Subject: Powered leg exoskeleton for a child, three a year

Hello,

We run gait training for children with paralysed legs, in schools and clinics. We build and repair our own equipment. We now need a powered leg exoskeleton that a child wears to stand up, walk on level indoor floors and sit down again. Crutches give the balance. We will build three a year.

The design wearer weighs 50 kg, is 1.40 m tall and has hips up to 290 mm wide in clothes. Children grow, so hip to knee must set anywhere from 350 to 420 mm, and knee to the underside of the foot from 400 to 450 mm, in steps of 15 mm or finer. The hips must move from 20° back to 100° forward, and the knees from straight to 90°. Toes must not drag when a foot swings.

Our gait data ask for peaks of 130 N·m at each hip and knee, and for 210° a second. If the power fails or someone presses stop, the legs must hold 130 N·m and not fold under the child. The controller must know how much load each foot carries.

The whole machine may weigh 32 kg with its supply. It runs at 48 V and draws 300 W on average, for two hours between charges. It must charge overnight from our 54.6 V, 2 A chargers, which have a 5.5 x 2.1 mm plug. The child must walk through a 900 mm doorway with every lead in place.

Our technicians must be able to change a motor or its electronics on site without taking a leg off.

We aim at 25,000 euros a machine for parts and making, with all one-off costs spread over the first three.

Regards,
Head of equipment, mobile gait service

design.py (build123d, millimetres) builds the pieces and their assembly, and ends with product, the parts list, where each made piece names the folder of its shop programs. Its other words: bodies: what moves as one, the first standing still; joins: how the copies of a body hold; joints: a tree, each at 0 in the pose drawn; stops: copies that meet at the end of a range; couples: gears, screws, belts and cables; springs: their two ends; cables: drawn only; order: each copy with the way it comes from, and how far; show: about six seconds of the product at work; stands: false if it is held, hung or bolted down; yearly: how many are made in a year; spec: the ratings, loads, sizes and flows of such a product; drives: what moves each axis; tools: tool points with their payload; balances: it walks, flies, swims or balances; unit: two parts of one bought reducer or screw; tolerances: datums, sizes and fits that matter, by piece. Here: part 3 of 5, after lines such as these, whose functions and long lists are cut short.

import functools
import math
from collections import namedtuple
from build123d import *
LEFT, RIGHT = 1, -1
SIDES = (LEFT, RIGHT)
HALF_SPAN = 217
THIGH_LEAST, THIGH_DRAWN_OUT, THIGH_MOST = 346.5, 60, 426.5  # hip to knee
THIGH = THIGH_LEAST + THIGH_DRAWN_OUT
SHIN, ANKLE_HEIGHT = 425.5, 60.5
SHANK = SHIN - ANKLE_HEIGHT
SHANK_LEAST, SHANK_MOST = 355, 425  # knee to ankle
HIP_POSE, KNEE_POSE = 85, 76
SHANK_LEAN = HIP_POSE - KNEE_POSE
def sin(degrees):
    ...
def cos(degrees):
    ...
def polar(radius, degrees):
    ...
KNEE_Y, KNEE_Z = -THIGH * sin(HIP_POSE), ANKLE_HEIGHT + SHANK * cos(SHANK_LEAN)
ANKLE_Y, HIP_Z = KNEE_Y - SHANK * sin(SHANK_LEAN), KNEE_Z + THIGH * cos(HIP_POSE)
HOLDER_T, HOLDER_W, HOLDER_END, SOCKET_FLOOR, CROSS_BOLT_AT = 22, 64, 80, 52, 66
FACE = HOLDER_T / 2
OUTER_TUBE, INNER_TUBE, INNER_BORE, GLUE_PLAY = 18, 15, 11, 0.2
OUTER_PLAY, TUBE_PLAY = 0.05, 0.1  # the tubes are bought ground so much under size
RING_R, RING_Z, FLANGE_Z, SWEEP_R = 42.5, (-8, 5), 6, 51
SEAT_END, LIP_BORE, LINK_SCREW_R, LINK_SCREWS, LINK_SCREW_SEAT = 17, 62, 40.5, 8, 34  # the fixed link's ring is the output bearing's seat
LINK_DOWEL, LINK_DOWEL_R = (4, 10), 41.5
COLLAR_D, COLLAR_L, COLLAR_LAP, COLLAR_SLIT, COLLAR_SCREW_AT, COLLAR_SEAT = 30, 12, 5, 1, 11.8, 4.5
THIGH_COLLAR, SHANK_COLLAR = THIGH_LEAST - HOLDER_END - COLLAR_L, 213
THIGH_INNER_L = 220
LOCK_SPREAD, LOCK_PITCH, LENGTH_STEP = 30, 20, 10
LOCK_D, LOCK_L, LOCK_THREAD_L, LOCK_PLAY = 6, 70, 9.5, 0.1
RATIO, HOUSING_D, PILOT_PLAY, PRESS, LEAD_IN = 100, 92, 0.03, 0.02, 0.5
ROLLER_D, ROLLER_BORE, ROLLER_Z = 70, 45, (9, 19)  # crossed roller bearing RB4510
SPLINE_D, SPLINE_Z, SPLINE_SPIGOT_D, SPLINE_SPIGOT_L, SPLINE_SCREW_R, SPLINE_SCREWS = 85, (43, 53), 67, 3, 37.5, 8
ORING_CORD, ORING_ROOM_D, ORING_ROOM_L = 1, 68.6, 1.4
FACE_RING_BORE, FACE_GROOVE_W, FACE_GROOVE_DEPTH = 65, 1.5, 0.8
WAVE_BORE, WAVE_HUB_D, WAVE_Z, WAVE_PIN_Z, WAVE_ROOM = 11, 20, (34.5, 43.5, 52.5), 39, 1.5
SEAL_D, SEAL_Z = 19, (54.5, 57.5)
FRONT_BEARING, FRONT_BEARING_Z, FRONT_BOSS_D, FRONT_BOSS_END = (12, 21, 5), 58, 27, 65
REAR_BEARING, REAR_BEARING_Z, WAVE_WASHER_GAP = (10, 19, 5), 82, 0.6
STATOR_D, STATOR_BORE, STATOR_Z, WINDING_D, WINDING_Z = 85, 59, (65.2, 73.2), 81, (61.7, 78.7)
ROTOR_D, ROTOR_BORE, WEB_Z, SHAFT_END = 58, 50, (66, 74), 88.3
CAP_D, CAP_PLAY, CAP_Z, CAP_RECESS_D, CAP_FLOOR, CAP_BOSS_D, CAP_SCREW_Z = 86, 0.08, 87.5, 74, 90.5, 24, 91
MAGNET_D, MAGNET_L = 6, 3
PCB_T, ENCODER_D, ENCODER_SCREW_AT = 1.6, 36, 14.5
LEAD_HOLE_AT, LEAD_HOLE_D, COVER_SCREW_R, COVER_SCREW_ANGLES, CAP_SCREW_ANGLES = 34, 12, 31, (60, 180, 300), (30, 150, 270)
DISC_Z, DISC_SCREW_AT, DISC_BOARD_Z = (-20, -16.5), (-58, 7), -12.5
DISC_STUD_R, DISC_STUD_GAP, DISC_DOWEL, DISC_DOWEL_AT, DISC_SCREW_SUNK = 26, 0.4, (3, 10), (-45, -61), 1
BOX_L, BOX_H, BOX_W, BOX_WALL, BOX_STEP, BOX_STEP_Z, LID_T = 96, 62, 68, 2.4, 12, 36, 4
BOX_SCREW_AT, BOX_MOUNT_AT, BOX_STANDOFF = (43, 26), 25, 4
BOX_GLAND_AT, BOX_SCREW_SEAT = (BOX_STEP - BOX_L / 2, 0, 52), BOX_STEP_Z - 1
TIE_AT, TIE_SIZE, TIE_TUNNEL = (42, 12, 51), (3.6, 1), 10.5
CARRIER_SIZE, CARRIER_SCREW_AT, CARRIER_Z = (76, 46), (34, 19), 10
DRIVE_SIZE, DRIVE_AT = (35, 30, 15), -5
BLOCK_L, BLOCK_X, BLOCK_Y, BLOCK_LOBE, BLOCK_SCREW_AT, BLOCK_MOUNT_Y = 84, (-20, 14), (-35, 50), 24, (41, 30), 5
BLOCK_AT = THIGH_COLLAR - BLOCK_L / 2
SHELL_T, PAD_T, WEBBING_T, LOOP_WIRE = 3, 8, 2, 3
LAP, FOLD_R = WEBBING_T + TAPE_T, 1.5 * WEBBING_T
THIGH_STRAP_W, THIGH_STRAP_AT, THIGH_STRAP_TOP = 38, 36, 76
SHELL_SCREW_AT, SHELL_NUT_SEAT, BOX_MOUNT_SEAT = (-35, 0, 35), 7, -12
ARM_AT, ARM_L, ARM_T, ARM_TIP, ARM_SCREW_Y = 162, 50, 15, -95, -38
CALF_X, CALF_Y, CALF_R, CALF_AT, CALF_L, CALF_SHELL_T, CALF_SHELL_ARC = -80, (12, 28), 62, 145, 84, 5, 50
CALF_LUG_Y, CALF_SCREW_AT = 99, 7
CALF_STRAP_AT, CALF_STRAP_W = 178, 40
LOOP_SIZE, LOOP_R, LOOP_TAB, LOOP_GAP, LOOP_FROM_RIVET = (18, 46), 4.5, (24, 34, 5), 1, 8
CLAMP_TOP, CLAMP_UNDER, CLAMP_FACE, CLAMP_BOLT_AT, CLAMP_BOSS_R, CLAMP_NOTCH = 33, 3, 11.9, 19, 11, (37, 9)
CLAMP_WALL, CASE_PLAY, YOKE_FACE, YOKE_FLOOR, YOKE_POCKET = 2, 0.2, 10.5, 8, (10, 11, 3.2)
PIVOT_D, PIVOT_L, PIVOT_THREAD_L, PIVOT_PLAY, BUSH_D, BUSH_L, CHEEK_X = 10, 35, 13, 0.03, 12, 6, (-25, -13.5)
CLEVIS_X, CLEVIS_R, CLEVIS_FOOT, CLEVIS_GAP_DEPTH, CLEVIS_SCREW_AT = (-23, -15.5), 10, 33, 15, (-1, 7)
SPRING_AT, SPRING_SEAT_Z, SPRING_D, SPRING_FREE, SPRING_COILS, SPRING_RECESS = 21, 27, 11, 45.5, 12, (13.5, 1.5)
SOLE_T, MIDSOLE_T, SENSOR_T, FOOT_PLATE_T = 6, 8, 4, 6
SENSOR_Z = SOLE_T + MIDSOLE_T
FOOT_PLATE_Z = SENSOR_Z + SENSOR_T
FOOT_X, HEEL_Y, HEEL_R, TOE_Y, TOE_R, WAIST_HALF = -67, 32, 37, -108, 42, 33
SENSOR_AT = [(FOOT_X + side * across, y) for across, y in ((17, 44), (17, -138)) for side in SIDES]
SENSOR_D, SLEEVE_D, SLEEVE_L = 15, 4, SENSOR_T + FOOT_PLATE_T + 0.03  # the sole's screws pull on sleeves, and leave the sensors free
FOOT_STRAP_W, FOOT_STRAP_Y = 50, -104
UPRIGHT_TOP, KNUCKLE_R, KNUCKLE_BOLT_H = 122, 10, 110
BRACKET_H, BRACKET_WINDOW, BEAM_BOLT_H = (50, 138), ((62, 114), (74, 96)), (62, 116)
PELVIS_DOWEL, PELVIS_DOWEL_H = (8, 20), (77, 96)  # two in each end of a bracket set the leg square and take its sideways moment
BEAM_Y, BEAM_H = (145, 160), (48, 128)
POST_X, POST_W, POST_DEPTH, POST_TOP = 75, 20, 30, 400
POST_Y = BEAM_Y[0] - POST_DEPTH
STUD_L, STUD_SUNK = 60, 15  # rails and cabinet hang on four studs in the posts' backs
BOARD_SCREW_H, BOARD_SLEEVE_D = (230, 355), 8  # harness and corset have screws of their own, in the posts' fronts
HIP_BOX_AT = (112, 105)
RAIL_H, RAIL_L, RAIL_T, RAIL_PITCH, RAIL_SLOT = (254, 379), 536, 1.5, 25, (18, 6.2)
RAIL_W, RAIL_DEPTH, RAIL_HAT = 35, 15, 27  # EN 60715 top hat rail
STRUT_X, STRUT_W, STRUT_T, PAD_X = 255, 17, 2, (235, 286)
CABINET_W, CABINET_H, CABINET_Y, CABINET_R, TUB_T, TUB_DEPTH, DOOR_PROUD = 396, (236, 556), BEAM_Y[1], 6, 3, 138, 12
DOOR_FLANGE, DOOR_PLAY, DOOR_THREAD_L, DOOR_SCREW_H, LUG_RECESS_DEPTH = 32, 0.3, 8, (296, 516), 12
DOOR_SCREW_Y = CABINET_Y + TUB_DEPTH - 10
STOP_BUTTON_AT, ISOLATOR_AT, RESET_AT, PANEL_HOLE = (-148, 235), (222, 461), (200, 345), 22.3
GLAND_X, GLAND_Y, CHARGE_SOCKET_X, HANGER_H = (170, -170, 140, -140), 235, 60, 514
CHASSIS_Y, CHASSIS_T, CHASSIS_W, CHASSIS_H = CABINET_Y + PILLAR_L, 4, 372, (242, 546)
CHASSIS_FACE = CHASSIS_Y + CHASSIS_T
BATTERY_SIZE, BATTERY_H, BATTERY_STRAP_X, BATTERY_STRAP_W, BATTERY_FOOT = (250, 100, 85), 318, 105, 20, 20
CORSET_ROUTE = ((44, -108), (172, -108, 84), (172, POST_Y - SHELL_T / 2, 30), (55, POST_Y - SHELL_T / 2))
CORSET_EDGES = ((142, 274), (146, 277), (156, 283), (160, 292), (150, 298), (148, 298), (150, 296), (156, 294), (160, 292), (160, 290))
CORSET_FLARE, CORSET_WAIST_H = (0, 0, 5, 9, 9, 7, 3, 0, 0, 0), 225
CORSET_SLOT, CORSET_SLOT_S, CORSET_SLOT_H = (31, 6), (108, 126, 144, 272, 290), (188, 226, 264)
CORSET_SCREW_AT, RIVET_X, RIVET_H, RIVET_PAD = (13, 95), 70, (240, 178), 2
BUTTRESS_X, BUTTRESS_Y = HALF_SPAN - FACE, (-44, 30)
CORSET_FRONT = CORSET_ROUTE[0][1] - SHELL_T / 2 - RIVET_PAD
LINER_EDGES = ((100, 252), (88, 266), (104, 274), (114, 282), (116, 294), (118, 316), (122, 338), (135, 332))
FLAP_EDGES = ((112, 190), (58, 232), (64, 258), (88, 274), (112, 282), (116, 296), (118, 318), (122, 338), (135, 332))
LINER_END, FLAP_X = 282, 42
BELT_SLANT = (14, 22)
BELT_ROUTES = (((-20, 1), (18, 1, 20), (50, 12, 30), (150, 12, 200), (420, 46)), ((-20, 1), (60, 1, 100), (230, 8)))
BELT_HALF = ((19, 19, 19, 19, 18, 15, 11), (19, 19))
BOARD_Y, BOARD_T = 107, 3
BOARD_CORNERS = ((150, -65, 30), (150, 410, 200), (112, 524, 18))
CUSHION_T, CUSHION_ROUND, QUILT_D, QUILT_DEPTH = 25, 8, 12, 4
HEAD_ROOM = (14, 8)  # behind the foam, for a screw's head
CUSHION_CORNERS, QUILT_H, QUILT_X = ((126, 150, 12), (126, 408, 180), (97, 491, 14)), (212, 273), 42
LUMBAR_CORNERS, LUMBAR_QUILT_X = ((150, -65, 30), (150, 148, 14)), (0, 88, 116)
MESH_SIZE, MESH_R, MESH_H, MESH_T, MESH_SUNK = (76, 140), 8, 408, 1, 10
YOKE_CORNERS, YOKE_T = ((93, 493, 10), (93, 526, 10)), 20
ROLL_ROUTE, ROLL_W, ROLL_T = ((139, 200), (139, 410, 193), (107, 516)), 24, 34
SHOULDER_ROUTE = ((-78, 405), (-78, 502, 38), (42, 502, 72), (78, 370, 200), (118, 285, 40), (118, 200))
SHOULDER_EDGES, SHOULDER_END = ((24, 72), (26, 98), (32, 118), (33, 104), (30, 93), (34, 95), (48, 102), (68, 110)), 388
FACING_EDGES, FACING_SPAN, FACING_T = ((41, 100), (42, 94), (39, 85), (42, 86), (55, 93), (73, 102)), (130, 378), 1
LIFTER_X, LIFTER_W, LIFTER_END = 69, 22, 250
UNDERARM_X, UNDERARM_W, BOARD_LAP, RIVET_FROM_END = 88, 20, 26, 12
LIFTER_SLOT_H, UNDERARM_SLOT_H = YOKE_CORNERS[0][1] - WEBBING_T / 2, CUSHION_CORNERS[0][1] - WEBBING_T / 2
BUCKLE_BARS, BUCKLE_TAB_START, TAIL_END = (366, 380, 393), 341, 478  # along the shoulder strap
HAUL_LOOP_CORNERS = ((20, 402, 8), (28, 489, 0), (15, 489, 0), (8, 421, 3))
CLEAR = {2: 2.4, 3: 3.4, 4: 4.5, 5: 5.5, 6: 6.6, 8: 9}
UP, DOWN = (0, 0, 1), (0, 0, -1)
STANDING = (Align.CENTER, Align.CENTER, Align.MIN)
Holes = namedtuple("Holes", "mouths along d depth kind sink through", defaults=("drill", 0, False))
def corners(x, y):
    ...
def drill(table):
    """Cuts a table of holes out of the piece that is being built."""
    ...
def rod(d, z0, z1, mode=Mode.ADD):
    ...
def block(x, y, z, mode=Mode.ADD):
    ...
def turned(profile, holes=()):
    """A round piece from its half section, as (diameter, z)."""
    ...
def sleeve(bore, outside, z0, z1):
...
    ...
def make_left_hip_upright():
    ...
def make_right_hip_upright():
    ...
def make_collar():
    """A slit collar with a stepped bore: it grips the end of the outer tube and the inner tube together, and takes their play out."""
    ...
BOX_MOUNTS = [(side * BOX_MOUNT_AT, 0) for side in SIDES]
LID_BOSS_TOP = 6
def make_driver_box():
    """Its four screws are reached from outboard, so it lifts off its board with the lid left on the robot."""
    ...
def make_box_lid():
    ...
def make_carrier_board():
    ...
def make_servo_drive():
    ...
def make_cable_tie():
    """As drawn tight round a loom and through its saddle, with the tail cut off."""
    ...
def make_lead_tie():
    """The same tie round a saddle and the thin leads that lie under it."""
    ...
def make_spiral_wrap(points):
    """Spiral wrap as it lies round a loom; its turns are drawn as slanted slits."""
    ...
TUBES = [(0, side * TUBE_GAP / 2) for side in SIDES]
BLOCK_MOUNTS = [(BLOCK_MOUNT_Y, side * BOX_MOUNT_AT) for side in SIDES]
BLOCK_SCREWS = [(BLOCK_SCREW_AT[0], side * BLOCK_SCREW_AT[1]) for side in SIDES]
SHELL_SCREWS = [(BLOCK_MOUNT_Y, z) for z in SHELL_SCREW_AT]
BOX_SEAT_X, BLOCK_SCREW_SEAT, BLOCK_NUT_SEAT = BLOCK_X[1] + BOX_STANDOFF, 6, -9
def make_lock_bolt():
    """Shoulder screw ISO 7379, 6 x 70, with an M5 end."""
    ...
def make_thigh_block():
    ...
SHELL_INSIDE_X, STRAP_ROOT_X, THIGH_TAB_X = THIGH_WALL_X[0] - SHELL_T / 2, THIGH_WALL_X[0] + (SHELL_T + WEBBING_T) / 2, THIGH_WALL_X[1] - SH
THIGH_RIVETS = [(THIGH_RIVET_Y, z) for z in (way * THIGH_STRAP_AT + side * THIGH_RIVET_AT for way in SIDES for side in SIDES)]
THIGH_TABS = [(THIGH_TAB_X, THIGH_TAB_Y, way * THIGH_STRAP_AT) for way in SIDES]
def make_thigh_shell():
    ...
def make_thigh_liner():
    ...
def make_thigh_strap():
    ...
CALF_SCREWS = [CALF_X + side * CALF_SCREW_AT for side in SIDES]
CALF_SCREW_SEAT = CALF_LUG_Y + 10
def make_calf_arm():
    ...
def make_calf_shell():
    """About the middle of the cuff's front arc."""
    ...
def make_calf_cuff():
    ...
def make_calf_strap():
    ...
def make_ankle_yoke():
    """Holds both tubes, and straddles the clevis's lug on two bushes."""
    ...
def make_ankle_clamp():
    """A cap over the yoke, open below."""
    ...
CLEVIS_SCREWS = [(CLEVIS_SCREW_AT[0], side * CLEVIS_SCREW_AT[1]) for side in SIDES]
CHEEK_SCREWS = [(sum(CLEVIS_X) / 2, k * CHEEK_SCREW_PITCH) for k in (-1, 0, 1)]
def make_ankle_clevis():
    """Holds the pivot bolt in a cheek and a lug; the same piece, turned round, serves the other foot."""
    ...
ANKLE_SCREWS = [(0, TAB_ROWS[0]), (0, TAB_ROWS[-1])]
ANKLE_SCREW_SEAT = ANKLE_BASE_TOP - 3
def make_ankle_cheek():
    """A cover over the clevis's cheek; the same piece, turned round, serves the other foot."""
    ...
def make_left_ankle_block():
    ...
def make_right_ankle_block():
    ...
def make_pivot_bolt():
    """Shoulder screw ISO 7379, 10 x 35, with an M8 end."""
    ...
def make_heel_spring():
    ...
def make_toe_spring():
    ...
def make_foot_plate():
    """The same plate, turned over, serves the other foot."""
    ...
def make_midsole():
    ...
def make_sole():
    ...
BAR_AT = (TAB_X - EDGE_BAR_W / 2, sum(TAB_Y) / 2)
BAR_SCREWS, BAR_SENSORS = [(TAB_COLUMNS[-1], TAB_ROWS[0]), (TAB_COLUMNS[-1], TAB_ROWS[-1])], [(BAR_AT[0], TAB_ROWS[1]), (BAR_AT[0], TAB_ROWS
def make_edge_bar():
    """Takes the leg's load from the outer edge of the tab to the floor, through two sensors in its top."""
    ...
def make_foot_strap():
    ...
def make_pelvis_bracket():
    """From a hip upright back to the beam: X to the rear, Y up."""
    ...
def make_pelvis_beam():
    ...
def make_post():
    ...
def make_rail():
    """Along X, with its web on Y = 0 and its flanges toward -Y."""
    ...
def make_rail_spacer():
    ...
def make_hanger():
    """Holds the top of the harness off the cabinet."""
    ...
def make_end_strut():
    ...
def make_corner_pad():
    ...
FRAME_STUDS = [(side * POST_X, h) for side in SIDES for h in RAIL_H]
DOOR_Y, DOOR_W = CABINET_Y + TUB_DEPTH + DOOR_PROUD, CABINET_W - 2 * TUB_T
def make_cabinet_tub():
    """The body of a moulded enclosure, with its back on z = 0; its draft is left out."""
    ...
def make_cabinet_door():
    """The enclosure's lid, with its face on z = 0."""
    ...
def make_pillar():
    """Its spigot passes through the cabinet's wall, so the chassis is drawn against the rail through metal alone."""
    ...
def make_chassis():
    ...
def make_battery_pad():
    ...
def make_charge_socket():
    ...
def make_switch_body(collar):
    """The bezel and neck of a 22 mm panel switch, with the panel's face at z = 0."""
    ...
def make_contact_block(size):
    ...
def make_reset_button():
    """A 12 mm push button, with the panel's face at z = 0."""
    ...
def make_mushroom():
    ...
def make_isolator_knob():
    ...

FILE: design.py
# ================================================================ corset: as it stands on the trunk
def corset_section(s):
    """The wall at s along the waist: it flares toward both rims, and each rim is a bead."""
    t = s / length_of(CORSET_ROUTE)
    low, high = (smooth([edge[k] for edge in CORSET_EDGES], t) for k in (0, 1))
    flare = max(smooth(CORSET_FLARE, t), 0)
    bead = 1.4 * min(1, max(0, (0.8 - t) * 8))
    heights = [low + (high - low) * k / 8 for k in range(9)]
    out = [flare * ((h - CORSET_WAIST_H) / 72) ** 2 for h in heights]
    outer = [spot(CORSET_ROUTE, s, -SHELL_T / 2 - o - bead * (k in (0, 8)), h) for k, (o, h) in enumerate(zip(out, heights))]
    inner = [spot(CORSET_ROUTE, s, SHELL_T / 2 - o, h) for o, h in zip(out, heights)]
    steps = list(range(9))
    return Wire([Edge.make_spline(outer, parameters=steps), Edge.make_line(outer[-1], inner[-1]), Edge.make_spline(inner[::-1], parameters=steps),
                 Edge.make_line(inner[0], outer[0])])


@functools.cache
def make_left_corset():
    total, front_x, wall_x = length_of(CORSET_ROUTE), CORSET_ROUTE[0][0], CORSET_ROUTE[1][0]
    nose = rounded_outline([(front_x + 1, CORSET_EDGES[0][0] + 1, 20), (front_x + 120, CORSET_EDGES[0][0] - 30, 0), (front_x + 120, CORSET_EDGES[0][1] + 30, 0),
                            (front_x + 1, CORSET_EDGES[0][1] - 4, 22)])
    buttress = rounded_outline([(wall_x - 3, 240, 0), (wall_x - 3, 150, 0), (wall_x + 14, 82, 6), (BUTTRESS_X, 88, 2), (BUTTRESS_X, 135, 60),
                                (BUTTRESS_X - 6, 204, 14)])
    hollow = rounded_outline([(wall_x - 10, 150, 0), (wall_x - 10, 70, 0), (BUTTRESS_X - 6, 70, 0), (BUTTRESS_X - 6, 135, 0), (BUTTRESS_X - 10, 190, 4),
                              (wall_x + 14, 190, 0), (wall_x + 14, 146, 0)])
    window = rounded_outline([(wall_x + 6, 140, 2), (wall_x + 17, 98, 2), (BUTTRESS_X - 9, 150, 2)])
    with BuildPart() as side:
        extrude(Plane.XZ.offset(-BUTTRESS_Y[1]) * buttress, amount=BUTTRESS_Y[1] - BUTTRESS_Y[0])
        extrude(Plane.XZ.offset(4 - BUTTRESS_Y[1]) * hollow, amount=BUTTRESS_Y[1] - BUTTRESS_Y[0] - 8, mode=Mode.SUBTRACT)
        extrude(Plane.XZ * window, amount=60, both=True, mode=Mode.SUBTRACT)
    with BuildPart() as piece:
        add(Solid.make_loft([corset_section(total * k / 36) for k in range(37)]))
        with BuildSketch(Plane.XZ.offset(100)):
            with Locations((front_x + 10, 210)):
                Rectangle(60, 200)
            add(nose, mode=Mode.SUBTRACT)
        extrude(amount=20, mode=Mode.SUBTRACT)
        add(side.part)
        for s in CORSET_SLOT_S:
            middle = spot(CORSET_ROUTE, s)
            with BuildSketch(Plane(middle, x_dir=UP, z_dir=spot(CORSET_ROUTE, s, 1) - middle)):
                with Locations(*[(h, 0) for h in CORSET_SLOT_H]):
                    SlotOverall(*CORSET_SLOT)
            extrude(amount=14, both=True, mode=Mode.SUBTRACT)
        with Locations(*[Plane((RIVET_X, CORSET_FRONT, h), x_dir=(1, 0, 0), z_dir=(0, 1, 0)).location for h in RIVET_H]):
            Box(LOOP_TAB[0] + 4, LOOP_TAB[1], SHELL_T + RIVET_PAD + 0.5, align=STANDING)
        with Locations(Plane((POST_X, BOARD_Y + BOARD_T, BOARD_SCREW_H[0]), z_dir=(0, 1, 0)).location):
            Cylinder(11, POST_Y - BOARD_Y - BOARD_T - 1, align=STANDING)
        block((0, wall_x), (POST_Y - 0.3, POST_Y + 10), (100, 320), Mode.SUBTRACT)
        with Locations(Plane((POST_X, POST_Y - 1, BOARD_SCREW_H[0]), z_dir=(0, 1, 0)).location):
            Cylinder(10, 1, align=STANDING)
        drill([Holes([(RIVET_X, CORSET_FRONT, h) for h in RIVET_H], (0, 1, 0), 4.2, 10),
               Holes([(POST_X, POST_Y, BOARD_SCREW_H[0])], (0, -1, 0), BOARD_SLEEVE_D + 0.3, 10),
               Holes([(BUTTRESS_X, way * CORSET_SCREW_AT[0], CORSET_SCREW_AT[1]) for way in SIDES], (-1, 0, 0), CLEAR[5], 7)])
    return piece.part


def make_right_corset():
    return mirrored(make_left_corset(), Plane.YZ)


def other_hand(route):
    return tuple((-p[0], *p[1:]) for p in route)


LINER_OFFSET = (SHELL_T + PAD_T) / 2
LEFT_LINER = Band(CORSET_ROUTE, (0, LINER_END), LINER_OFFSET, PAD_T, LINER_EDGES, 22)
RIGHT_LINER = Band(other_hand(CORSET_ROUTE), (-CORSET_ROUTE[0][0] - FLAP_X, LINER_END), -LINER_OFFSET, PAD_T, FLAP_EDGES, 22)
UPPER_BELT, LOWER_BELT = (Band(route, whole(route), 0, WEBBING_T, centred(*half), 0, [(-route[0][0], 0, 4.2)]) for route, half in zip(BELT_ROUTES, BELT_HALF))


def make_left_liner():
    return laid(LEFT_LINER)


def make_right_liner():
    return laid(RIGHT_LINER)


def make_upper_belt():
    return laid(UPPER_BELT)


def make_lower_belt():
    return laid(LOWER_BELT)


def make_belt_loop():
    """A wire loop whose ends meet under its tab, at the origin."""
    wide, half = LOOP_SIZE[0], LOOP_SIZE[1] / 2
    with BuildPart() as piece:
        with BuildLine() as path:
            FilletPolyline((0, LOOP_GAP / 2), (0, half), (-wide, half), (-wide, -half), (0, -half), (0, -LOOP_GAP / 2), radius=LOOP_R)
        with BuildSketch(Plane.XZ.offset(-LOOP_GAP / 2)):
            Circle(LOOP_WIRE / 2)
        sweep(path=path.line)
    return piece.part


def make_loop_tab():
    wide, tall, thick = LOOP_TAB
    with BuildPart() as piece:
        with BuildSketch():
            with Locations((-1.5, 0)):
                RectangleRounded(wide, tall, 3)
            Circle(2.1, mode=Mode.SUBTRACT)
        extrude(amount=thick)
        block((-LOOP_FROM_RIVET - LOOP_WIRE / 2, LOOP_WIRE / 2 - LOOP_FROM_RIVET), (-tall, tall), (0, LOOP_WIRE), Mode.SUBTRACT)
    return piece.part


# ================================================================ harness: X across, Y up, Z toward the wearer
BOARD_SCREWS = [(side * POST_X, h) for side in SIDES for h in BOARD_SCREW_H]
STRAP_RIVETS = [(side * x, h - BOARD_LAP + RIVET_FROM_END) for x, h in ((LIFTER_X, LIFTER_SLOT_H), (UNDERARM_X, UNDERARM_SLOT_H)) for side in SIDES]


def make_back_board():
    with BuildPart() as piece:
        with BuildSketch():
            add(rounded_outline(both_sides(BOARD_CORNERS)))
            for d, holes in ((BOARD_SLEEVE_D + 0.3, BOARD_SCREWS), (CLEAR[6], [(0, HANGER_H)]), (4.2, STRAP_RIVETS)):
                with Locations(*holes):
                    Circle(d / 2, mode=Mode.SUBTRACT)
            with Locations(*[(side * x, h - 1) for side in SIDES for x, h in ((LIFTER_X, LIFTER_SLOT_H), (UNDERARM_X, UNDERARM_SLOT_H))]):
                SlotOverall(LIFTER_W + 6, 5, mode=Mode.SUBTRACT)
        extrude(amount=BOARD_T)
    return piece.part


def cushion(outline, thick, seams=(), bolts=()):
    """A foam pad with a rounded edge and quilting seams, each a straight groove between two points."""
    with BuildPart() as piece:
        extrude(outline, amount=thick)
        fillet(piece.faces().sort_by(Axis.Z)[-1].edges(), CUSHION_ROUND)
        for a, b in seams:
            level = thick - QUILT_DEPTH + QUILT_D / 2
            with Locations(Plane((*a, level), z_dir=(b[0] - a[0], b[1] - a[1], 0)).location):
                Cylinder(QUILT_D / 2, math.dist(a, b), align=STANDING, mode=Mode.SUBTRACT)
        drill([Holes([(*at, 0)], UP, *HEAD_ROOM) for at in bolts])
    return piece.part


MESH_FOOT = MESH_H - MESH_SIZE[1] / 2
CUSHION_SEAMS = [*[((-140, h), (140, h)) for h in (*QUILT_H, MESH_FOOT - 12)], *[((side * (QUILT_X + 6), 140), (side * (QUILT_X + 6), 500)) for side in SIDES]]
LUMBAR_SEAMS = [((x, -75), (x, 158)) for x in sorted({side * x for x in LUMBAR_QUILT_X for side in SIDES})]


def make_back_cushion():
    with BuildPart() as piece:
        add(cushion(rounded_outline(both_sides(CUSHION_CORNERS)), CUSHION_T, CUSHION_SEAMS, BOARD_SCREWS))
        with BuildSketch(Plane.XY.offset(CUSHION_T)):
            with Locations((0, MESH_H)):
                RectangleRounded(*MESH_SIZE, MESH_R)
        extrude(amount=-MESH_SUNK, mode=Mode.SUBTRACT)
    return piece.part


def make_lumbar_cushion():
    return cushion(rounded_outline(both_sides(LUMBAR_CORNERS)), CUSHION_T, LUMBAR_SEAMS)


def make_yoke():
    return cushion(rounded_outline(both_sides(YOKE_CORNERS)), YOKE_T, bolts=[(0, HANGER_H)])

def edge_roll(route):
    with BuildSketch() as outline:
        add(ribbon(route, whole(route), 0, ROLL_W))
        fillet([outline.vertices().sort_by_distance(spot(route, s, side * ROLL_W / 2))[0] for s in whole(route) for side in SIDES], 10)
    face = outline.sketch.faces()[0]
    return cushion(face if face.normal_at().Z > 0 else -face, ROLL_T)


def make_left_edge_roll():
    return edge_roll(ROLL_ROUTE)


def make_right_edge_roll():
    return edge_roll(other_hand(ROLL_ROUTE))


def make_mesh_panel():
    with BuildPart() as piece:
        with BuildSketch():
            RectangleRounded(MESH_SIZE[0] - 1, MESH_SIZE[1] - 1, MESH_R)
            with GridLocations(0, 66, 1, 2), GridLocations(7, 7, 6, 7):
                Circle(2, mode=Mode.SUBTRACT)
        extrude(amount=MESH_T)
    return piece.part


def make_haul_loop():
    with BuildPart() as piece:
        extrude(rounded_outline(both_sides(HAUL_LOOP_CORNERS)), amount=WEBBING_T)
    return piece.part


def shoulder_band(side, span, height, thick, edges, corner=0):
    """A layer of a shoulder strap, so high above the middle of its pad: X to the front, Y up, Z to the wearer's right."""
    return Band(SHOULDER_ROUTE, span, height, thick, tuple(tuple(sorted(-side * z for z in edge)) for edge in edges), corner)


WEBBING_HEIGHT = PAD_T / 2 + FACING_T + WEBBING_T / 2
SHOULDER_PAD = {side: shoulder_band(side, (0, SHOULDER_END), 0, PAD_T, SHOULDER_EDGES, 12) for side in SIDES}
SHOULDER_FACING = {side: shoulder_band(side, FACING_SPAN, (PAD_T + FACING_T) / 2, FACING_T, FACING_EDGES) for side in SIDES}
# Both ends of a shoulder strap pass between the cushions and through slots in the board, and are riveted to its back
BEHIND_BOARD, SHOULDER_TOP = -BOARD_Y - BOARD_T - WEBBING_T / 2, SHOULDER_ROUTE[2][1] + WEBBING_HEIGHT
SHOULDER_BEND = legs_of(SHOULDER_ROUTE)[3]
LIFTER_ROUTE = ((BEHIND_BOARD, LIFTER_SLOT_H - BOARD_LAP), (BEHIND_BOARD, LIFTER_SLOT_H, 3), (-80, LIFTER_SLOT_H, 8), (-60, SHOULDER_TOP, 20),
                (SHOULDER_ROUTE[2][0] + WEBBING_HEIGHT * math.tan(-SHOULDER_BEND[3] * SHOULDER_BEND[4] / 2), SHOULDER_TOP, SHOULDER_ROUTE[2][2] + WEBBING_HEIGHT),
                tuple(spot(SHOULDER_ROUTE, LIFTER_END, WEBBING_HEIGHT))[:2])
BUCKLE_HEIGHT = WEBBING_HEIGHT + FOLD_R


def on_strap(s, height, radius=0):
    return (*tuple(spot(SHOULDER_ROUTE, s, height))[:2], radius)


def fold(bar, way):
    """The two corners of a turn round one of the buckle's bars, for webbing that comes down the strap (way 1) or up it (way -1)."""
    return [on_strap(bar + way * FOLD_R, BUCKLE_HEIGHT + side * FOLD_R, FOLD_R) for side in (-1, 1)]


# The tab holds the buckle's top bar to the facing. The underarm strap turns round the middle bar and passes under the lip; its end is the tail that sets it.
BUCKLE_TAB_ROUTE = (on_strap(BUCKLE_TAB_START, WEBBING_HEIGHT), *fold(BUCKLE_BARS[0], 1), on_strap(BUCKLE_BARS[0] - 4, BUCKLE_HEIGHT + FOLD_R, 3),
                    on_strap(BUCKLE_BARS[0] - 10, WEBBING_HEIGHT + LAP, 3), on_strap(BUCKLE_TAB_START, WEBBING_HEIGHT + LAP))
TAIL_X = SHOULDER_ROUTE[4][0] + WEBBING_HEIGHT
UNDERARM_ROUTE = ((BEHIND_BOARD, UNDERARM_SLOT_H - BOARD_LAP), (BEHIND_BOARD, UNDERARM_SLOT_H, 3), (-30, UNDERARM_SLOT_H, 100), (30, 200, 120),
                  on_strap(BUCKLE_BARS[2] + 7, WEBBING_HEIGHT, 8), *fold(BUCKLE_BARS[1], -1), on_strap(BUCKLE_BARS[1] + 4, BUCKLE_HEIGHT + FOLD_R, 3),
                  on_strap(BUCKLE_BARS[2] - 3, WEBBING_HEIGHT + LAP, 3), on_strap(BUCKLE_BARS[2] + 13, WEBBING_HEIGHT + LAP, 10),
                  (TAIL_X + 1, 278, 30), on_strap(TAIL_END, WEBBING_HEIGHT + 1))
LIFTER, UNDERARM_STRAP, BUCKLE_TAB = (Band(route, whole(route), 0, WEBBING_T, centred(w / 2, w / 2), 0, holes) for route, w, holes in (
    (LIFTER_ROUTE, LIFTER_W, [(RIVET_FROM_END, 0, 4.2)]), (UNDERARM_ROUTE, UNDERARM_W, [(RIVET_FROM_END, 0, 4.2)]), (BUCKLE_TAB_ROUTE, UNDERARM_W, ())))


def make_buckle():
    """A ladder lock, from its top bar along X, with Y away from the strap; its lip stands a layer higher."""
    half, length = UNDERARM_W / 2 + 0.5, BUCKLE_BARS[2] - BUCKLE_BARS[0]
    bars = [(0, 0), (BUCKLE_BARS[1] - BUCKLE_BARS[0], 0), (length, LAP)]
    with BuildPart() as piece:
        with BuildSketch(Plane.XY.offset(half)):
            SlotCenterPoint((length / 2, LAP / 2), bars[2], 2 * FOLD_R + 1)
        extrude(amount=3)
        mirror(about=Plane.XY)
        with Locations(*bars):
            rod(2 * FOLD_R - WEBBING_T, -half, half)
    return piece.part


def make_buckle_tab():
    return laid(BUCKLE_TAB)


def make_left_shoulder_pad():
    return laid(SHOULDER_PAD[LEFT])


def make_right_shoulder_pad():
    return laid(SHOULDER_PAD[RIGHT])


def make_left_shoulder_facing():
    return laid(SHOULDER_FACING[LEFT])


def make_right_shoulder_facing():
    return laid(SHOULDER_FACING[RIGHT])


def make_lifter():
    return laid(LIFTER)


def make_underarm_strap():
    return laid(UNDERARM_STRAP)


# ================================================================ where things stand
def frame(origin, x, z):
    return Plane(origin, x_dir=x, z_dir=z).location


def link(side, y, z, lean):
    return frame((side * HALF_SPAN, y, z), (0, -sin(lean), -cos(lean)), (side, 0, 0))


def on(frames, points, way=UP):
    """A place at each point of each frame, with its Z the given way."""
    return [f * Plane(p, z_dir=way).location for f in frames for p in points]


def lifted(frames, z):
    return [f * Pos(0, 0, z) for f in frames]


def where(place, *point):
    return list((place * Pos(*point)).position)


def aim(place, *way):
    return list(Vector(where(place, *way)) - place.position)


def across(links, at):
    """Cuff frames: X outboard, Y to the front, Z along the limb."""
    return [f * frame((at, 0, 0), UP, (side, 0, 0)) for f, side in zip(links, SIDES)]


def along_tubes(links, at, way=1):
    return [f * frame((at, y, 0), UP, (way, 0, 0)) for f in links for _, y in TUBES]


def cross_bolts(links, at, end):
    """Places on the front (end 1) or the rear (end -1) of holders."""
    return [f * Plane((at, -end * side * HOLDER_W / 2, 0), z_dir=(0, -end * side, 0)).location for f, side in zip(links, SIDES * 2)]


def on_feet(points, z, way=UP):
    return [f * Plane((side * x, y, z), z_dir=way).location for f, side in zip(FEET, SIDES) for x, y in points]


def either_foot(z):
    return [f * Pos(0, 0, z) * Rot(0, 90 - 90 * side, 0) for f, side in zip(FEET, SIDES)]


def facing_wearer(y):
    return TRUNK * frame((0, y, 0), (1, 0, 0), (0, -1, 0))


def facing_door(y):
    return TRUNK * frame((0, y, 0), (-1, 0, 0), (0, 1, 0))


FRONT, REAR = (0, -1, 0), (0, 1, 0)
TRUNK = Pos(0, 0, HIP_Z)
UPRIGHTS, THIGHS = ([link(side, 0, HIP_Z, lean) for side in SIDES] for lean in (0, HIP_POSE))
KNEES, SHANKS = ([link(side, KNEE_Y, KNEE_Z, lean) for side in SIDES] for lean in (HIP_POSE, SHANK_LEAN))
ANKLES = [link(side, ANKLE_Y, ANKLE_HEIGHT, SHANK_LEAN) for side in SIDES]
CLEVISES = [link(side, ANKLE_Y, ANKLE_HEIGHT, 0) for side in SIDES]
FEET = [Pos(side * HALF_SPAN, ANKLE_Y, 0) for side in SIDES]
FIXED, MOVING = UPRIGHTS + KNEES, THIGHS + SHANKS  # left hip, right hip, left knee, right knee
MOTORS = [f * Rot(0, 0, clock) for f, clock in zip(FIXED, (0, -90, 90, -90))]
ENCODERS = lifted(MOTORS, CAP_FLOOR) + [f * Pos(0, 0, DISC_BOARD_Z + PCB_T) * Rot(0, 180, 0) for f in FIXED]
BLOCKS, ARMS = across(THIGHS, BLOCK_AT), across(SHANKS, ARM_AT)
CALVES = [f * frame((CALF_AT, -side * CALF_Y[1], CALF_X), (0, 0, side), (1, 0, 0)) for f, side in zip(SHANKS, SIDES)]
BOXES = [*[link(side, HIP_BOX_AT[0], HIP_Z + HIP_BOX_AT[1], 90) * Pos(0, 0, FACE + BOX_STANDOFF) for side in SIDES],
         *[f * Pos(BLOCK_AT, -side * BLOCK_MOUNT_Y, BOX_SEAT_X) for f, side in zip(THIGHS, SIDES)]]
BOX_GLANDS = on(BOXES, [BOX_GLAND_AT], (-1, 0, 0))
COLLARS = [f * frame((at, y, 0), (0, 0, -y), (1, 0, 0)) for f, at in zip(MOVING, (THIGH_COLLAR, THIGH_COLLAR, SHANK_COLLAR, SHANK_COLLAR))
           for _, y in TUBES]  # their screws face front and rear
BRACKETS = [TRUNK * frame((side * HALF_SPAN, 0, 0), REAR, (1, 0, 0)) for side in SIDES]
RAIL_ENDS = [(side * STRUT_X, h) for side in SIDES for h in RAIL_H]
CHASSIS, HARNESS = facing_door(CHASSIS_FACE), facing_wearer(BOARD_Y)
SHOULDERS = TRUNK * frame((0, 0, 0), FRONT, (-1, 0, 0))
BELTS = [TRUNK * frame((-RIVET_X, CORSET_FRONT, h), (sin(slant), 0, -cos(slant)), (-cos(slant), 0, -sin(slant))) for h, slant in zip(RIVET_H, BELT_SLANT)]
LOOP_TABS = [facing_wearer(CORSET_FRONT) * Pos(RIVET_X, h) for h in RIVET_H]
STOP_BUTTON = TRUNK * Pos(*STOP_BUTTON_AT, CABINET_H[1])
ISOLATOR = TRUNK * frame((-CABINET_W / 2, *ISOLATOR_AT), UP, (-1, 0, 0))
RESET_BUTTON = TRUNK * frame((CABINET_W / 2, *RESET_AT), UP, (1, 0, 0))
GLANDS = on([TRUNK], [(x, GLAND_Y, CABINET_H[0]) for x in GLAND_X], DOWN)
DOOR_SCREWS = [TRUNK * Plane((side * CABINET_W / 2, DOOR_SCREW_Y, h), z_dir=(side, 0, 0)).location for side in SIDES for h in DOOR_SCREW_H]
CHARGE_SOCKET = on([TRUNK], [(CHARGE_SOCKET_X, GLAND_Y, CABINET_H[0])], DOWN)[0]
LOCKS, SPARE_LOCKS = ([f * frame((0, -LOCK_L / 2, 0), (1, 0, 0), FRONT) for f in across(THIGHS, BLOCK_AT + off) + across(SHANKS, ARM_AT + off)]
                      for off in (-LOCK_SPREAD / 2, LOCK_SPREAD / 2))
TIES, LEAD_TIES = ([f * frame((TIE_AT[0], way * side * TIE_AT[1], TIE_AT[2]), REAR, (1, 0, 0)) for f, side in zip(BOXES, SIDES * 2)] for way in (-1, 1))
CAN_SCREW_PLACES = [f * Plane((*polar(HOUSING_D / 2 - CAP_SCREW_SUNK, a), z), z_dir=(*polar(1, a), 0)).location for f in MOTORS for a, z in RADIAL_SCREWS]
THIGH_TAB_PLACES = [f * frame(at, FRONT, (-1, 0, 0)) for f in BLOCKS for at in THIGH_TABS]
STRAP_WASHER_PLACES = [*on(BLOCKS, [(STRAP_ROOT_X + WEBBING_T / 2, *p) for p in THIGH_RIVETS], (1, 0, 0)),
                       *on([HARNESS], at_z(STRAP_RIVETS, -BOARD_T - WEBBING_T), DOWN)]
BUCKLE = frame(spot(SHOULDER_ROUTE, BUCKLE_BARS[0], BUCKLE_HEIGHT), spot(SHOULDER_ROUTE, BUCKLE_BARS[1]) - spot(SHOULDER_ROUTE, BUCKLE_BARS[0]), UP)
UNDERARMS = [SHOULDERS * Pos(0, 0, -side * UNDERARM_X) for side in SIDES]
CLAMP_NUT_PLACES = [f * frame((BLOCK_NUT_SEAT, *p), UP, (-1, 0, 0)) for frames, points in ((BLOCKS, BLOCK_SCREWS), (ARMS, [(ARM_SCREW_Y, 0)])) for f in frames
                    for p in points]
CORSET_SCREW_PLACES = [TRUNK * Plane((side * (BUTTRESS_X - 6), way * CORSET_SCREW_AT[0], CORSET_SCREW_AT[1]), z_dir=(-side, 0, 0)).location for side in SIDES
                       for way in SIDES]
SHANK_INNER_END = SHANK - YOKE_FLOOR
SHANK_INNER_L = SHANK_INNER_END - (CROSS_BOLT_AT + 2 + SHANK - SHANK_LEAST)  # its end meets the knee's cross bolt at the shortest setting
OUTER_THIGH_L, OUTER_SHANK_L = (collar + COLLAR_LAP - SOCKET_FLOOR for collar in (THIGH_COLLAR, SHANK_COLLAR))
RIVET_GRIP = SHELL_T + RIVET_PAD + 0.5


def outer_tube(length, middle):
    return make_tube(OUTER_TUBE - OUTER_PLAY, INNER_TUBE, length, CROSS_BOLT_AT - SOCKET_FLOOR, [middle + side * LOCK_SPREAD / 2 - SOCKET_FLOOR for side in SIDES])


def inner_tube(length, floor, bolt_at, middle, least, drawn, most):
    """Every second setting from the drawn one takes the outer tube's other hole."""
    settings = [least + LENGTH_STEP * k for k in range(int((most - least) / LENGTH_STEP) + 1)]
    locks = {s - floor - middle + LOCK_SPREAD / 2 * (-1 if (s - drawn) % LOCK_PITCH else 1) for s in settings}
    return make_tube(INNER_TUBE - TUBE_PLAY, INNER_BORE, length, bolt_at - floor, sorted(locks))


# The looms from the driver boxes to the drums, in the frames of the boxes
LOOM_ARCS = (((67, -14, 58), (86, -2, 92), (101, 44, 125), (109, 97, 129), (112, 130, 111), (112, 139, 88)),
             ((67, 0, 50), (69, -28, 47), (56, -62, 44), (44, -100, 54), (47, -123, 82)),
             ((66, -14, 61), (90, -16, 93), (140, -2, 100), (176, 20, 103), (198, 48, 104)),
             ((68, 0, 54), (82, -32, 63), (105, -57, 82), (140, -63, 98), (170, -59, 104)))
LOOMS = [(*[(TIE_AT[0] + way * 4, -side * TIE_AT[1], TIE_AT[2]) for way in (-1, 1)], *arc) for side, arc in zip(SIDES * 2, LOOM_ARCS)]

if __name__ == "__main__":
    # Pieces with several copies are built once.
    def copies(places, part):
        return [place * part for place in places]

    cover, box, lid, disc, thigh_block, arm, shell, midsole = (make_drum_cover(), make_driver_box(), make_box_lid(), make_inboard_disc(),
                                                               make_thigh_block(), make_calf_arm(), make_calf_shell(), make_midsole())
    assembly = Compound(children=[
        TRUNK * make_pelvis_beam(),  # Pelvis beam-1
        *copies(BRACKETS, make_pelvis_bracket()),  # Pelvis bracket
        *copies([TRUNK * Pos(side * POST_X, POST_Y + POST_DEPTH / 2) for side in SIDES], make_post()),  # Post
        *copies(on([TRUNK], [(side * POST_X, POST_Y, h) for side in SIDES for h in BEAM_BOLT_H], FRONT), make_button_screw(8, 45)),  # Post screw
        *copies(on([TRUNK], [(side * HALF_SPAN, BEAM_Y[1], BEAM_BOLT_H[1]) for side in SIDES], REAR), make_cap_screw(8, 30)),  # Beam screw
        *copies(on([TRUNK], [(side * HALF_SPAN, BEAM_Y[1], BEAM_BOLT_H[0]) for side in SIDES], REAR), make_cap_screw(8, 140)),  # Tie bolt
        *copies(on([TRUNK], [(side * HALF_SPAN, -HOLDER_W / 2, KNUCKLE_BOLT_H) for side in SIDES], FRONT), make_cap_screw(8, 80)),  # Knuckle bolt
        *copies(on(BRACKETS, [(end - PELVIS_DOWEL[1] / 2, h, 0) for end in (BEAM_Y[0], HOLDER_W / 2) for h in PELVIS_DOWEL_H], (1, 0, 0)), make_dowel(*PELVIS_DOWEL)),  # Pelvis dowel
        UPRIGHTS[0] * make_left_hip_upright(),  # Left hip upright-1
        UPRIGHTS[1] * make_right_hip_upright(),  # Right hip upright-1
        KNEES[0] * make_left_knee_link(),  # Left knee link-1
        KNEES[1] * make_right_knee_link(),  # Right knee link-1
        *copies(THIGHS, make_output_link()),  # Output link
        SHANKS[0] * make_left_shank_link(),  # Left shank link-1
        SHANKS[1] * make_right_shank_link(),  # Right shank link-1
        *copies(FIXED, make_gear_housing()),  # Gear housing
        *copies(on(FIXED, LINK_SCREW_AT), make_cap_screw(5, 25)),  # Link screw
        *copies(on(FIXED, at_z(LINK_DOWEL_AT, SEAT_END - LINK_DOWEL[1] / 2)), make_dowel(*LINK_DOWEL)),  # Link dowel
        *copies(FIXED, sleeve(58, ROLLER_D, *ROLLER_Z)),  # Roller outer ring
        *copies(MOVING, sleeve(ROLLER_BORE, 57.6, *ROLLER_Z)),  # Roller inner ring
        *copies(MOVING, make_output_hub()),  # Output hub
        *copies(MOVING, make_flexspline()),  # Flexspline
        *copies(on(MOVING, CUP_SCREW_AT), make_cap_screw(6, 30)),  # Flexspline screw
        *copies(lifted(FIXED, SPLINE_Z[0] - ORING_ROOM_L / 2), make_oring(SPLINE_SPIGOT_D)),  # O-ring
        *copies(lifted(FIXED, SPLINE_Z[1] + FACE_GROOVE_DEPTH / 2), make_oring(FACE_RING_BORE)),  # Face O-ring
        *copies(FIXED, make_circular_spline()),  # Circular spline
        *copies(MOTORS, make_motor_plate()),  # Motor plate
        *copies(lifted(FIXED, FRONT_BEARING_END), make_circlip()),  # Circlip
        *copies(MOTORS, make_motor_housing()),  # Motor housing
        *copies(on(FIXED, SPLINE_SCREW_AT), make_cap_screw(4, 25)),  # Spline screw
        *copies(FIXED, turned([(FRONT_BEARING[0], SEAL_Z[0]), (SEAL_D, SEAL_Z[0]), (SEAL_D, SEAL_Z[1]), (FRONT_BEARING[0] + 2, SEAL_Z[1]), (FRONT_BEARING[0], SEAL_Z[0] + 1)])),  # Lip seal
        *copies(lifted(FIXED, FRONT_BEARING_Z), make_outer_ring(FRONT_BEARING)),  # Front outer ring
        *copies(lifted(FIXED, FRONT_BEARING_Z), make_inner_ring(FRONT_BEARING)),  # Front inner ring
        *copies(FIXED, make_rotor_shaft()),  # Rotor shaft
        *copies(FIXED, sleeve(ROTOR_BORE, ROTOR_D, *STATOR_Z)),  # Rotor
        *copies(FIXED, make_wave_generator()),  # Wave generator
        *copies(on(FIXED, [(0, WAVE_HUB_D / 2, WAVE_PIN_Z)], FRONT), make_dowel(3, WAVE_HUB_D)),  # Cross pin
        *copies(MOTORS, make_stator()),  # Stator
        *copies(MOTORS, make_brake_body()),  # Brake body
        *copies(FIXED, make_brake_disc()),  # Brake disc
        *copies(on(MOTORS, at_z(BRAKE_SCREWS, CAP_FLOOR)), make_cap_screw(3, 8)),  # Brake screw
        *copies(lifted(FIXED, REAR_BEARING_Z), make_outer_ring(REAR_BEARING)),  # Rear outer ring
        *copies(lifted(FIXED, REAR_BEARING_Z), make_inner_ring(REAR_BEARING)),  # Rear inner ring
        *copies(lifted(FIXED, REAR_SEAT_END), sleeve(15.5, 18.8, -WAVE_WASHER_GAP, 0)),  # Wave washer
        *copies(MOTORS, make_rear_cover()),  # Rear cover
        *copies(on(MOTORS, [(LEAD_HOLE_AT, 0, CAP_FLOOR)]), make_lead_bush()),  # Lead bush
        *copies(CAN_SCREW_PLACES, make_sunk_screw(3, 8)),  # Can screw
        *copies(lifted(FIXED, SHAFT_END - MAGNET_L) + lifted(MOVING, RING_Z[0] - 0.5), make_dowel(MAGNET_D, MAGNET_L)),  # Magnet
        *copies(ENCODERS, make_encoder_board()),  # Encoder board
        *copies(on(MOTORS, at_z(ENCODER_SCREWS, CAP_FLOOR + PCB_T)), make_cap_screw(2, 4)),  # Encoder screw
        *copies(on(FIXED, at_z(ENCODER_SCREWS, DISC_Z[0] + DISC_SCREW_SUNK), DOWN), make_cap_screw(2, 10)),  # Disc board screw
        *copies(on(FIXED, at_z(ENCODER_SCREWS, DISC_BOARD_Z + PCB_T)), make_nut(2)),  # Disc board nut
        *copies(on(FIXED, at_z(DISC_DOWELS, -FACE - DISC_DOWEL[1] / 2)), make_dowel(*DISC_DOWEL)),  # Disc dowel
        *copies(FIXED, disc),  # Inboard disc
        *copies(on(FIXED, at_z(DISC_SCREWS, DISC_Z[0]), DOWN), make_button_screw(3, 14)),  # Disc screw
        MOTORS[0] * cover,  # Blue drum cover-1
        MOTORS[1] * cover,  # White drum cover-1
        MOTORS[2] * cover,  # Yellow drum cover-1
        MOTORS[3] * make_drum_cap(),  # Drum cap-1
        MOTORS[3] * make_drum_ring(),  # Drum ring-1
        *copies(on(MOTORS, at_z(COVER_SCREWS, COVER_SCREW_SEAT)), make_button_screw(3, 8)),  # Cover screw
        *copies(along_tubes(THIGHS, SOCKET_FLOOR), outer_tube(OUTER_THIGH_L, BLOCK_AT)),  # Outer thigh tube
        *copies(along_tubes(KNEES, -SOCKET_FLOOR, -1), inner_tube(THIGH_INNER_L, SOCKET_FLOOR, CROSS_BOLT_AT, BLOCK_AT, THIGH_LEAST, THIGH, THIGH_MOST)),  # Inner thigh tube
        *copies(along_tubes(SHANKS, SOCKET_FLOOR), outer_tube(OUTER_SHANK_L, ARM_AT)),  # Outer shank tube
        *copies(along_tubes(SHANKS, SHANK_INNER_END, -1), inner_tube(SHANK_INNER_L, YOKE_FLOOR, CLAMP_BOLT_AT, ARM_AT, SHANK_LEAST, SHANK, SHANK_MOST)),  # Inner shank tube
        *copies(LOCKS, make_lock_bolt()),  # Length bolt
        *copies([f * frame((0, 0, -LOCK_L), (1, 0, 0), DOWN) for f in LOCKS + SPARE_LOCKS], make_lock_nut(5)),  # Length nut
        *copies(cross_bolts(MOVING, CROSS_BOLT_AT, 1) + cross_bolts(KNEES, -CROSS_BOLT_AT, 1) + cross_bolts(ANKLES, -CLAMP_BOLT_AT, 1), make_cap_screw(4, 70)),  # Cross bolt
        *copies(cross_bolts(MOVING, CROSS_BOLT_AT, -1) + cross_bolts(KNEES, -CROSS_BOLT_AT, -1) + cross_bolts(ANKLES, -CLAMP_BOLT_AT, -1), make_lock_nut(4)),  # Cross nut
        *copies(COLLARS, make_collar()),  # Collar
        *copies(on(COLLARS, [(COLLAR_SCREW_AT, COLLAR_SEAT, COLLAR_L / 2)], REAR), make_cap_screw(3, 12)),  # Collar screw
        BLOCKS[0] * thigh_block,  # Cream thigh block-1
        BLOCKS[1] * thigh_block,  # Blue thigh block-1
        ARMS[0] * arm,  # Black calf arm-1
        ARMS[1] * arm,  # Blue calf arm-1
        *copies(on(BLOCKS, [(BLOCK_SCREW_SEAT, *p) for p in BLOCK_SCREWS], (1, 0, 0)) + on(ARMS, [(BLOCK_SCREW_SEAT, ARM_SCREW_Y, 0)], (1, 0, 0)), make_cap_screw(4, 20)),  # Clamp screw
        *copies(CLAMP_NUT_PLACES, make_lock_nut(4)),  # Clamp nut
        *copies(BLOCKS, make_thigh_shell()),  # Thigh shell
        *copies(on(BLOCKS, [(SHELL_INSIDE_X, *p) for p in SHELL_SCREWS], (-1, 0, 0)), make_sunk_screw(5, 45)),  # Shell screw
        *copies([f * frame((SHELL_NUT_SEAT, *p), REAR, (1, 0, 0)) for f in BLOCKS for p in SHELL_SCREWS], make_lock_nut(5)),  # Shell nut
        *copies(on(BLOCKS, [(BOX_MOUNT_SEAT, *p) for p in BLOCK_MOUNTS], (-1, 0, 0)), make_cap_screw(4, 35)),  # Knee box screw
        *copies(BLOCKS, make_thigh_liner()),  # Thigh liner
        *copies([f * Pos(0, 0, way * THIGH_STRAP_AT) for f in BLOCKS for way in SIDES], make_thigh_strap()),  # Thigh strap
        *copies(STRAP_WASHER_PLACES, sleeve(4.3, 12, 0, 1)),  # Strap washer
        *copies(lifted(STRAP_WASHER_PLACES, 1), make_rivet(SHELL_T + WEBBING_T + 1)),  # Strap rivet
        *copies(lifted(THIGH_TAB_PLACES, LOOP_TAB[2]), make_rivet(SHELL_T + LOOP_TAB[2])),  # Thigh tab rivet
        CALVES[0] * shell,  # Black calf shell-1
        CALVES[1] * shell,  # Blue calf shell-1
        *copies(on(ARMS, [(x, CALF_SCREW_SEAT, 0) for x in CALF_SCREWS], REAR), make_cap_screw(4, 16)),  # Calf screw
        *copies(on(BOXES, at_z(BOX_MOUNTS, LID_BOSS_TOP)) + on(ARMS, [(x, CALF_LUG_Y, 0) for x in CALF_SCREWS], REAR), make_insert(4, 6)),  # Insert
        *copies(CALVES, make_calf_cuff()),  # Calf cuff
        *copies(across(SHANKS, CALF_STRAP_AT), make_calf_strap()),  # Calf strap
        *copies(BOXES, box),  # Driver box
        *copies(BOX_GLANDS, make_gland(12)),  # Box gland
        *copies(lifted(BOX_GLANDS, -BOX_WALL - 4), hexagon_nut(12, 15, 4)),  # Box gland nut
        BOXES[0] * lid,  # Blue lid-1
        *copies(BOXES[1:3], lid),  # Red lid
        BOXES[3] * lid,  # Green lid-1
        *copies(on(BOXES, at_z(corners(*BOX_SCREW_AT), LID_T)), make_insert(3, LID_T)),  # Lid insert
        *copies(on(BOXES, at_z(corners(*BOX_SCREW_AT), BOX_SCREW_SEAT)), make_cap_screw(3, 35)),  # Box screw
        *copies(lifted(BOXES, CARRIER_Z), make_carrier_board()),  # Carrier board
        *copies(on(BOXES, at_z(corners(*CARRIER_SCREW_AT), CARRIER_Z + PCB_T)), make_tapping_screw(6.5)),  # Carrier screw
        *copies([f * Pos(DRIVE_AT, 0, CARRIER_Z + PCB_T) for f in BOXES], make_servo_drive()),  # Servo drive
        *copies(on(BOXES[:2], at_z(BOX_MOUNTS, -BOX_STANDOFF)), sleeve(4.3, 10, 0, BOX_STANDOFF)),  # Box spacer
        *copies(on(BOXES[:2], at_z(BOX_MOUNTS, -BOX_STANDOFF - HOLDER_T), DOWN), make_cap_screw(4, 30)),  # Hip box screw
        BOXES[0] * make_spiral_wrap(LOOMS[0]),  # Left hip wrap-1
        BOXES[1] * make_spiral_wrap(LOOMS[1]),  # Right hip wrap-1
        BOXES[2] * make_spiral_wrap(LOOMS[2]),  # Left knee wrap-1
        BOXES[3] * make_spiral_wrap(LOOMS[3]),  # Right knee wrap-1
        *copies(TIES, make_cable_tie()),  # Cable tie
        *copies(LEAD_TIES, make_lead_tie()),  # Lead tie
        *copies(ANKLES, make_ankle_clamp()),  # Ankle clamp
        *copies(ANKLES, make_ankle_yoke()),  # Ankle yoke
        *copies(on(ANKLES, [(0, 0, way * (YOKE_FACE - BUSH_L / 2)) for way in SIDES]), sleeve(PIVOT_D + 0.02, BUSH_D, -BUSH_L / 2, BUSH_L / 2)),  # Ankle bush

        *copies(CLEVISES, make_ankle_clevis()),  # Ankle clevis
        *copies(on_feet(CLEVIS_SCREWS, FOOT_PLATE_Z, DOWN), make_cap_screw(5, 16)),  # Clevis screw
        *copies(on_feet(CHEEK_SCREWS, FOOT_PLATE_Z, DOWN), make_cap_screw(4, 16)),  # Cheek screw
        FEET[0] * make_left_ankle_block(),  # Left ankle block-1
        FEET[1] * make_right_ankle_block(),  # Right ankle block-1
        *copies([f * Rot(0, 0, 90 - 90 * side) for f, side in zip(FEET, SIDES)], make_ankle_cheek()),  # Ankle cheek
        *copies(on(ANKLES, [(0, 0, CLEVIS_X[0])], DOWN), make_pivot_bolt()),  # Pivot bolt
        *copies(lifted(ANKLES, CHEEK_X[1]), sleeve(PIVOT_D + 0.1, 20, 0, 1.5)),  # Thrust washer
        *copies(lifted(ANKLES, CLEVIS_X[0] + PIVOT_L), sleeve(8.4, 16, 0, 1.6)),  # Pivot washer
        *copies(lifted(ANKLES, CLEVIS_X[0] + PIVOT_L + 1.6), make_lock_nut(8)),  # Pivot nut
        *copies(on_feet([(0, SPRING_AT)], SPRING_SEAT_Z), make_heel_spring()),  # Heel spring
        *copies(on_feet([(0, -SPRING_AT)], SPRING_SEAT_Z), make_toe_spring()),  # Toe spring
        *copies(on_feet(ANKLE_SCREWS, ANKLE_SCREW_SEAT), make_cap_screw(4, 20)),  # Ankle screw
        *copies(on_feet(ANKLE_SCREWS, FOOT_PLATE_Z, DOWN), make_lock_nut(4)),  # Ankle nut
        *copies(either_foot(FOOT_PLATE_Z + FOOT_PLATE_T / 2), make_foot_plate()),  # Foot plate
        either_foot(SOLE_T + MIDSOLE_T / 2)[0] * midsole,  # Black midsole-1
        either_foot(SOLE_T + MIDSOLE_T / 2)[1] * midsole,  # White midsole-1
        *copies(either_foot(SOLE_T / 2), make_sole()),  # Sole
        *copies(on_feet(SENSOR_AT + BAR_SENSORS, SENSOR_Z), sleeve(SLEEVE_D + 0.3, SENSOR_D, 0, SENSOR_T)),  # Sole sensor
        *copies(on_feet(SENSOR_AT + BAR_SCREWS, SENSOR_Z), sleeve(3, SLEEVE_D, 0, SLEEVE_L)),  # Sole sleeve
        *copies(on_feet(SENSOR_AT + BAR_SCREWS, SENSOR_Z + SLEEVE_L), make_tapping_screw(19)),  # Sole screw
        *copies([f * Pos(side * BAR_AT[0], BAR_AT[1]) * Rot(0, 0, 90 - 90 * side) for f, side in zip(FEET, SIDES)], make_edge_bar()),  # Edge bar
        *copies([f * frame((side * FOOT_X, FOOT_STRAP_Y, 0), (1, 0, 0), FRONT) for f, side in zip(FEET, SIDES)], make_foot_strap()),  # Foot strap
        *copies([TRUNK * Pos(0, CABINET_Y, h) for h in RAIL_H], make_rail()),  # Rail
        *copies([facing_door(CABINET_Y) * Pos(-side * STRUT_X, sum(RAIL_H) / 2) for side in SIDES], make_end_strut()),  # End strut
        *copies(on([facing_wearer(CABINET_Y - RAIL_T)], at_z(RAIL_ENDS, 0)), make_button_screw(5, 10)),  # Strut screw
        *copies([facing_wearer(CABINET_Y + STRUT_T) * frame((x, h, 0), (1, 0, 0), DOWN) for x, h in RAIL_ENDS], make_lock_nut(5)),  # Strut nut
        *copies([TRUNK * frame((0, CABINET_Y + 1 - RAIL_DEPTH / 2, h), (0, 0, -x), (x, 0, 0)) for x, h in RAIL_ENDS], make_corner_pad()),  # Corner pad
        *copies(on([facing_wearer(CABINET_Y - RAIL_T)], at_z(FRAME_STUDS, 0)), make_rail_spacer()),  # Rail spacer
        *copies(on([facing_wearer(BEAM_Y[0] - STUD_SUNK)], at_z(FRAME_STUDS, 0)), turned([(0, -STUD_L), (4.8, -STUD_L), (6, 0.6 - STUD_L), (6, 0), (0, 0)])),  # Frame stud
        *copies(on([facing_wearer(POST_Y)], [(side * POST_X, BOARD_SCREW_H[1], 0) for side in SIDES]), sleeve(BOARD_SLEEVE_D + 0.2, 16, 0, POST_Y - BOARD_Y - BOARD_T)),  # Board spacer
        *copies(on([facing_wearer(POST_Y)], at_z(BOARD_SCREWS, 0)), sleeve(6.2, BOARD_SLEEVE_D, 0, POST_Y - BOARD_Y)),  # Board sleeve
        facing_wearer(CABINET_Y) * Pos(0, HANGER_H) * make_hanger(),  # Hanger-1
        *copies([*on([HARNESS], at_z([*BOARD_SCREWS, (0, HANGER_H)], 0)), facing_door(CABINET_Y + TUB_T) * Pos(0, HANGER_H)], sleeve(6.4, 24, 0, 1.6)),  # Frame washer
        *copies(on([HARNESS], at_z(BOARD_SCREWS, 1.6)), make_button_screw(6, 20)),  # Board screw
        HARNESS * Pos(0, HANGER_H, 1.6) * make_cap_screw(6, 70),  # Hanger bolt-1
        facing_door(CABINET_Y + TUB_T) * Pos(0, HANGER_H, 1.6) * make_lock_nut(6),  # Hanger nut-1
        *copies(on([facing_wearer(CABINET_Y)], at_z(FRAME_STUDS, 0), DOWN), make_pillar()),  # Pillar
        *copies(on([facing_wearer(CHASSIS_FACE)], at_z(FRAME_STUDS, 0), DOWN), make_lock_nut(6)),  # Chassis nut
        facing_wearer(CABINET_Y) * make_cabinet_tub(),  # Cabinet tub-1
        facing_door(DOOR_Y) * make_cabinet_door(),  # Cabinet door-1
        *copies(DOOR_SCREWS, make_button_screw(4, 10)),  # Door screw
        RESET_BUTTON * make_reset_button(),  # Reset button-1
        RESET_BUTTON * Pos(0, 0, -TUB_T - 3) * hexagon_nut(12, 14, 3),  # Reset nut-1
        *copies(GLANDS, make_gland(16)),  # Gland
        *copies([f * Pos(0, 0, -TUB_T - 5) for f in GLANDS], hexagon_nut(16, 22, 5)),  # Gland nut
        CHARGE_SOCKET * make_charge_socket(),  # Charge socket-1
        CHARGE_SOCKET * Pos(0, 0, -TUB_T - 4) * hexagon_nut(8, 13, 4),  # Socket nut-1
        STOP_BUTTON * make_switch_body(13),  # Stop button bezel-1
        STOP_BUTTON * make_mushroom(),  # Stop button head-1
        STOP_BUTTON * make_contact_block((32, 42, 44)),  # Stop button contacts-1
        ISOLATOR * make_switch_body(12),  # Isolator bezel-1
        ISOLATOR * make_isolator_knob(),  # Isolator knob-1
        ISOLATOR * make_contact_block((44, 44, 42)),  # Isolator contacts-1
        facing_door(CHASSIS_Y) * make_chassis(),  # Chassis-1
        CHASSIS * Pos(0, BATTERY_H) * make_battery_pad(),  # Battery pad-1
